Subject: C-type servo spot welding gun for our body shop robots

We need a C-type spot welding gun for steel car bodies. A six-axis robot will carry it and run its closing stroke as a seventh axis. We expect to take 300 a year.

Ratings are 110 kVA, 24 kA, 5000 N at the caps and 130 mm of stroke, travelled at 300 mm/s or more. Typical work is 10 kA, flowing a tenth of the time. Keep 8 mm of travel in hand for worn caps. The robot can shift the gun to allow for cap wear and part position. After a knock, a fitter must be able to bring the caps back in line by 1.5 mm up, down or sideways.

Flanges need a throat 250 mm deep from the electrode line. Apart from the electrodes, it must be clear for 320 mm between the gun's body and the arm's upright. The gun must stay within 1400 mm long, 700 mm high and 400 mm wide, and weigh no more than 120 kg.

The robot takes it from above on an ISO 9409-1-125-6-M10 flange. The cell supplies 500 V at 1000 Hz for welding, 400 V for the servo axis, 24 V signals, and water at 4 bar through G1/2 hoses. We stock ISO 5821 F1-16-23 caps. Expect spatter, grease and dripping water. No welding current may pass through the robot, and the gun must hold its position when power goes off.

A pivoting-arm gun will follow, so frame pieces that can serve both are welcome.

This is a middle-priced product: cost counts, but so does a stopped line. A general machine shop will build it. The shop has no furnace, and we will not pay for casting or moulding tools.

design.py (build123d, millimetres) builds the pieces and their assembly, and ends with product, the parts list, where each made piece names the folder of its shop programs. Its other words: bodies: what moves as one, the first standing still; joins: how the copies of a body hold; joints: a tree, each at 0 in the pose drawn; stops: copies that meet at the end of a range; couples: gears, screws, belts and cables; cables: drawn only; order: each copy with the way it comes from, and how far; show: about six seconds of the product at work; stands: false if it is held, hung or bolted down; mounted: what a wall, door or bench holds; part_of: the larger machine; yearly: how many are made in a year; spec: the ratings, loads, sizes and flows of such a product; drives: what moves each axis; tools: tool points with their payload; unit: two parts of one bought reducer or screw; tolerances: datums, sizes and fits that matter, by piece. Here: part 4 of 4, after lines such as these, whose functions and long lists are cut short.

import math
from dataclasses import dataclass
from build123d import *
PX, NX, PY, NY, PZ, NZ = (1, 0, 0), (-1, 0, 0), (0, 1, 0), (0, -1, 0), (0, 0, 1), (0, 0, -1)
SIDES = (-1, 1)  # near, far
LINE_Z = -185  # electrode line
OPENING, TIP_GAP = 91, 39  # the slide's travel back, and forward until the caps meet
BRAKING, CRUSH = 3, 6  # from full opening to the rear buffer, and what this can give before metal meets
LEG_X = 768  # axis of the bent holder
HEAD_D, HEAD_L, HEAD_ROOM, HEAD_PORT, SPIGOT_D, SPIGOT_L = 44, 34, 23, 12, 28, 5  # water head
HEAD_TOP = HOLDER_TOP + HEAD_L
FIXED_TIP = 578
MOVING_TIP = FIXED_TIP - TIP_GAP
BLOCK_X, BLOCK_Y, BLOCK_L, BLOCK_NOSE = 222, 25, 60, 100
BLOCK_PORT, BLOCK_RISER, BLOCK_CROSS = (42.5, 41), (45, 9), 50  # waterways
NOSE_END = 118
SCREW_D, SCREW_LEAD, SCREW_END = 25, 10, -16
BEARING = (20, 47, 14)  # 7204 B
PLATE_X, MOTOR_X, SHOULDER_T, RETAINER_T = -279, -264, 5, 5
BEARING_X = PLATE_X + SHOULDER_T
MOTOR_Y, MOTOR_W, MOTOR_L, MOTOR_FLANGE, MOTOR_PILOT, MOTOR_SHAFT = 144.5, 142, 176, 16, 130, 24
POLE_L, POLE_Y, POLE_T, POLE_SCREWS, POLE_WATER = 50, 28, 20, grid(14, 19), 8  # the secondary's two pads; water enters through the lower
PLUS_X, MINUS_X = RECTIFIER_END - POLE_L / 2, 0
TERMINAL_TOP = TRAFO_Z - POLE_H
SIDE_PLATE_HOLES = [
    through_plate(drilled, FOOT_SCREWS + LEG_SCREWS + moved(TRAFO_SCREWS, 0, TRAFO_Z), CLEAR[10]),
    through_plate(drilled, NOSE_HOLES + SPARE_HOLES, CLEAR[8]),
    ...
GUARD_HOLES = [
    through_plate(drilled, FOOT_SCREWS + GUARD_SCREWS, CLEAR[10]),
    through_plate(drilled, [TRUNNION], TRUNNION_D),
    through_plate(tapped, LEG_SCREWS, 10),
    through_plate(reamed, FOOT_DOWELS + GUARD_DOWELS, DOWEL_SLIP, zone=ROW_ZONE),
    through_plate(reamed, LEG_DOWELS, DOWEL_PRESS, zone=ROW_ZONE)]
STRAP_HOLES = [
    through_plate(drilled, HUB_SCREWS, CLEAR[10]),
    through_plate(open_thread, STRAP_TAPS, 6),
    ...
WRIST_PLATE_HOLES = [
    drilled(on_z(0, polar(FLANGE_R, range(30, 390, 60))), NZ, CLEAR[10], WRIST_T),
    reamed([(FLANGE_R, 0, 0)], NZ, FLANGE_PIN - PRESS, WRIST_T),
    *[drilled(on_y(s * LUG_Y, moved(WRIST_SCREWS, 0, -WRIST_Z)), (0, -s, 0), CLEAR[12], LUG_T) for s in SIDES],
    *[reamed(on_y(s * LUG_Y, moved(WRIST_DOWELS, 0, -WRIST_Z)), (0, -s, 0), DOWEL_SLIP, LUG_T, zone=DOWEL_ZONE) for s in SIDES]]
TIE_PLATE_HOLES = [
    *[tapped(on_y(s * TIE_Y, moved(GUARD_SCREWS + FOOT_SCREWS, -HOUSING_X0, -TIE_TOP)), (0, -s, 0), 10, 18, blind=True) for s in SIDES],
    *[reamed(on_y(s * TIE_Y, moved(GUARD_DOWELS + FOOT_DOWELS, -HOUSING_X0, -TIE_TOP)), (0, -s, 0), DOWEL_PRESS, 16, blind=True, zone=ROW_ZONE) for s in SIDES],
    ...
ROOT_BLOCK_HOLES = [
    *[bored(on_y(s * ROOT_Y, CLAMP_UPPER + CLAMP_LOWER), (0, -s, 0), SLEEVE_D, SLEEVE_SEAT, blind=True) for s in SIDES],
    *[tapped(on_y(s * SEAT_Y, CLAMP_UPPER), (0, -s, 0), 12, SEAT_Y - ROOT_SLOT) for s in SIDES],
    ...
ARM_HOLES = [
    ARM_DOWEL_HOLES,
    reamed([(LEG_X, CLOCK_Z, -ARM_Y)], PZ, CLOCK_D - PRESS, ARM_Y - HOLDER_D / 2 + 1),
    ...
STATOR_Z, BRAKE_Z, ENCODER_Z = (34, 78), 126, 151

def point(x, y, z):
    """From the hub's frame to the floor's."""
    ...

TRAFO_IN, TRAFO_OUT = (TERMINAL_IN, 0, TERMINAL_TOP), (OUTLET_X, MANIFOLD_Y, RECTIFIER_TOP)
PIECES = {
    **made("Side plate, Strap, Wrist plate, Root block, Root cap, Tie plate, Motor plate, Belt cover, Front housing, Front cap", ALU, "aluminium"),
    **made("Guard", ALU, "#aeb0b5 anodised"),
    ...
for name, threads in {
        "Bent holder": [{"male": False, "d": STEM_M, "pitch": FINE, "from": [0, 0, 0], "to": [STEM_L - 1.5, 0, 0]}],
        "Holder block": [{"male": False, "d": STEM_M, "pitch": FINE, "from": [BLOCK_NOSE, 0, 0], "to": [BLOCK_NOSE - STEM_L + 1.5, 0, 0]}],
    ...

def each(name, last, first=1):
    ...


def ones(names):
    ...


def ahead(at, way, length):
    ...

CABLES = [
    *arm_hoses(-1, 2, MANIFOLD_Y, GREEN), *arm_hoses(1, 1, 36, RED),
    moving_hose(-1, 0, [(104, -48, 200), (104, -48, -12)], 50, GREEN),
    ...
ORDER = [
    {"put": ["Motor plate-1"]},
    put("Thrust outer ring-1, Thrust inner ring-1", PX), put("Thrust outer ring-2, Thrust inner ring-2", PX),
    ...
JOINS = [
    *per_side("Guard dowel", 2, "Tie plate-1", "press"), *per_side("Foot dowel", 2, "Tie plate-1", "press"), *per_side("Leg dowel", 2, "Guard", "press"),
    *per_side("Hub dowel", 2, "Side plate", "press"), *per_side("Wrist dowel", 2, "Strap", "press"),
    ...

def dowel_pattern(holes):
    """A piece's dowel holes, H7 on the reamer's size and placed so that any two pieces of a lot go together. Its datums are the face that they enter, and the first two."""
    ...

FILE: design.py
DOWELLED = {"Side plate": SIDE_PLATE_HOLES, "Guard": GUARD_HOLES, "Tie plate": TIE_PLATE_HOLES, "Strap": STRAP_HOLES,
            "Wrist plate": WRIST_PLATE_HOLES, "Root block": ROOT_BLOCK_HOLES, "Arm": ARM_HOLES}
FORCE = 5000  # N between the caps
product = {
    "name": "C-type robotic servo spot welding gun",
    "yearly": 300,
    "pieces": PIECES,
    "bodies": {
        "frame": [],
        "slide": ones("Ball nut, Piston, Push rod, Rod lock, Rod end, Rod insulator, Holder block, Cross pin, Tube nipple-2, Inner tube, Straight holder, Stem O-ring-2, Shank O-ring, Moving shank, Electrode cap-2, "
                      "Shunt tray, Shunt riser, Shunt lug-2, Shunt clamp, Tie mount-2, Mount screw-2")
        + each("Nut screw", 6) + each("Lock ring", 2) + each("Block screw", 2) + each("Block plug", 3) + each("Holder elbow", 2) + each("Tray screw", 2) + each("Shunt screw", 2),
        "screw": ones("Ball screw, Thrust inner ring-1, Thrust inner ring-2, Locknut, Screw pulley, Screw key, End washer-1, Pulley screw-1"),
        "rotor": ones("Motor rotor, Motor pulley, Motor key, End washer-2, Pulley screw-2")},
    "joins": JOINS,
    "tolerances": {name: dowel_pattern(holes) for name, holes in DOWELLED.items()},
    "joints": [
        {"name": "electrode", "type": "slide", "on": "frame", "moves": "slide", "at": point(NOSE_END, 0, LINE_Z), "axis": PX, "range": [-OPENING - BRAKING, TIP_GAP]},
        {"name": "ball screw", "type": "hinge", "on": "frame", "moves": "screw", "at": point(BEARING_X + BEARING[2], 0, LINE_Z), "axis": PX},
        {"name": "motor", "type": "hinge", "on": "frame", "moves": "rotor", "at": point(MOTOR_X + STATOR_Z[0], MOTOR_Y, LINE_Z), "axis": PX}],
    # The controller opens no further than OPENING, short of the rear buffer.
    # The range ends where new caps meet; worn ones let the slide run on, up to the front buffer
    "stops": [{"joint": "electrode", "at": TIP_GAP, "between": ["Electrode cap-2", "Electrode cap-1"]},
              {"joint": "electrode", "at": -OPENING - BRAKING, "between": ["Ball nut-1", "Rear buffer-1"]}],
    "couples": [{"follows": "ball screw", "drive": "electrode", "ratio": -360 / SCREW_LEAD, "between": ["Ball screw-1", "Ball nut-1"], "unit": True},
                {"follows": "motor", "drive": "ball screw", "between": ["Motor pulley-1", "Screw pulley-1"], "belt": "Belt-1"}],
    # 6.4 N m (19 at peak) and 3000 rpm through 30 : 44 and a 10 mm lead, at 87% efficiency
    "drives": [{"joint": "electrode", "by": ["Motor stator-1", "Motor rotor-1"], "rated": 5100, "peak": 15000, "speed": 340, "brake": True}],
    "tools": [{"on": "Electrode cap-2", "at": point(MOVING_TIP, 0, LINE_Z), "payload_kg": 0}],
    "cables": CABLES,
    "order": ORDER,
    "show": [{"move": {"electrode": -OPENING}, "seconds": 1}, {"move": {"electrode": TIP_GAP}, "seconds": 1.2}, {"move": {"electrode": TIP_GAP}, "seconds": 0.5},
             {"move": {"electrode": 0}, "seconds": 0.5}, {"move": {"electrode": TIP_GAP}, "seconds": 0.5}, {"move": {"electrode": TIP_GAP}, "seconds": 0.5},
             {"move": {"electrode": -OPENING}, "seconds": 1.2}, {"move": {"electrode": 0}, "seconds": 0.8}],
    "stands": False, "mounted": ["Wrist plate-1"], "part_of": "six-axis welding robot",
    "spec": {
        "grams": 95000,
        "mates": [["Wrist plate-1", "PCD 125"], ["Manifold-1", "G1/2"], ["Manifold-2", "G1/2"]],
        # The water's way through each cap, and through the terminal block into the transformer
        "flows": [{"of": "water", "bar": 4, "in": point(*way[0]), "out": point(*way[1]), "bore": 3} for way in (
            [(BLOCK_X + BLOCK_PORT[0], s * (BLOCK_Y + 5), LINE_Z + BLOCK_PORT[1]) for s in SIDES], [(LEG_X, s * HEAD_PORT, HEAD_TOP + 5) for s in SIDES],
            [ahead(TRAFO_IN, PZ, 5), (PLUS_X, 0, TERMINAL_TOP + POLE_T / 2)])],
        "work": [{"drive": "motor", "by": "motor", "out": "electrode", "travel": OPENING + TIP_GAP, "newtons": FORCE, "rated": 6400}],
        "loads": [{"on": "Electrode cap-1", "newtons": FORCE, "way": PX, "at": point(FIXED_TIP, 0, LINE_Z)},
                  {"on": "Electrode cap-2", "newtons": FORCE, "way": NX, "at": point(MOVING_TIP, 0, LINE_Z)}]},
}
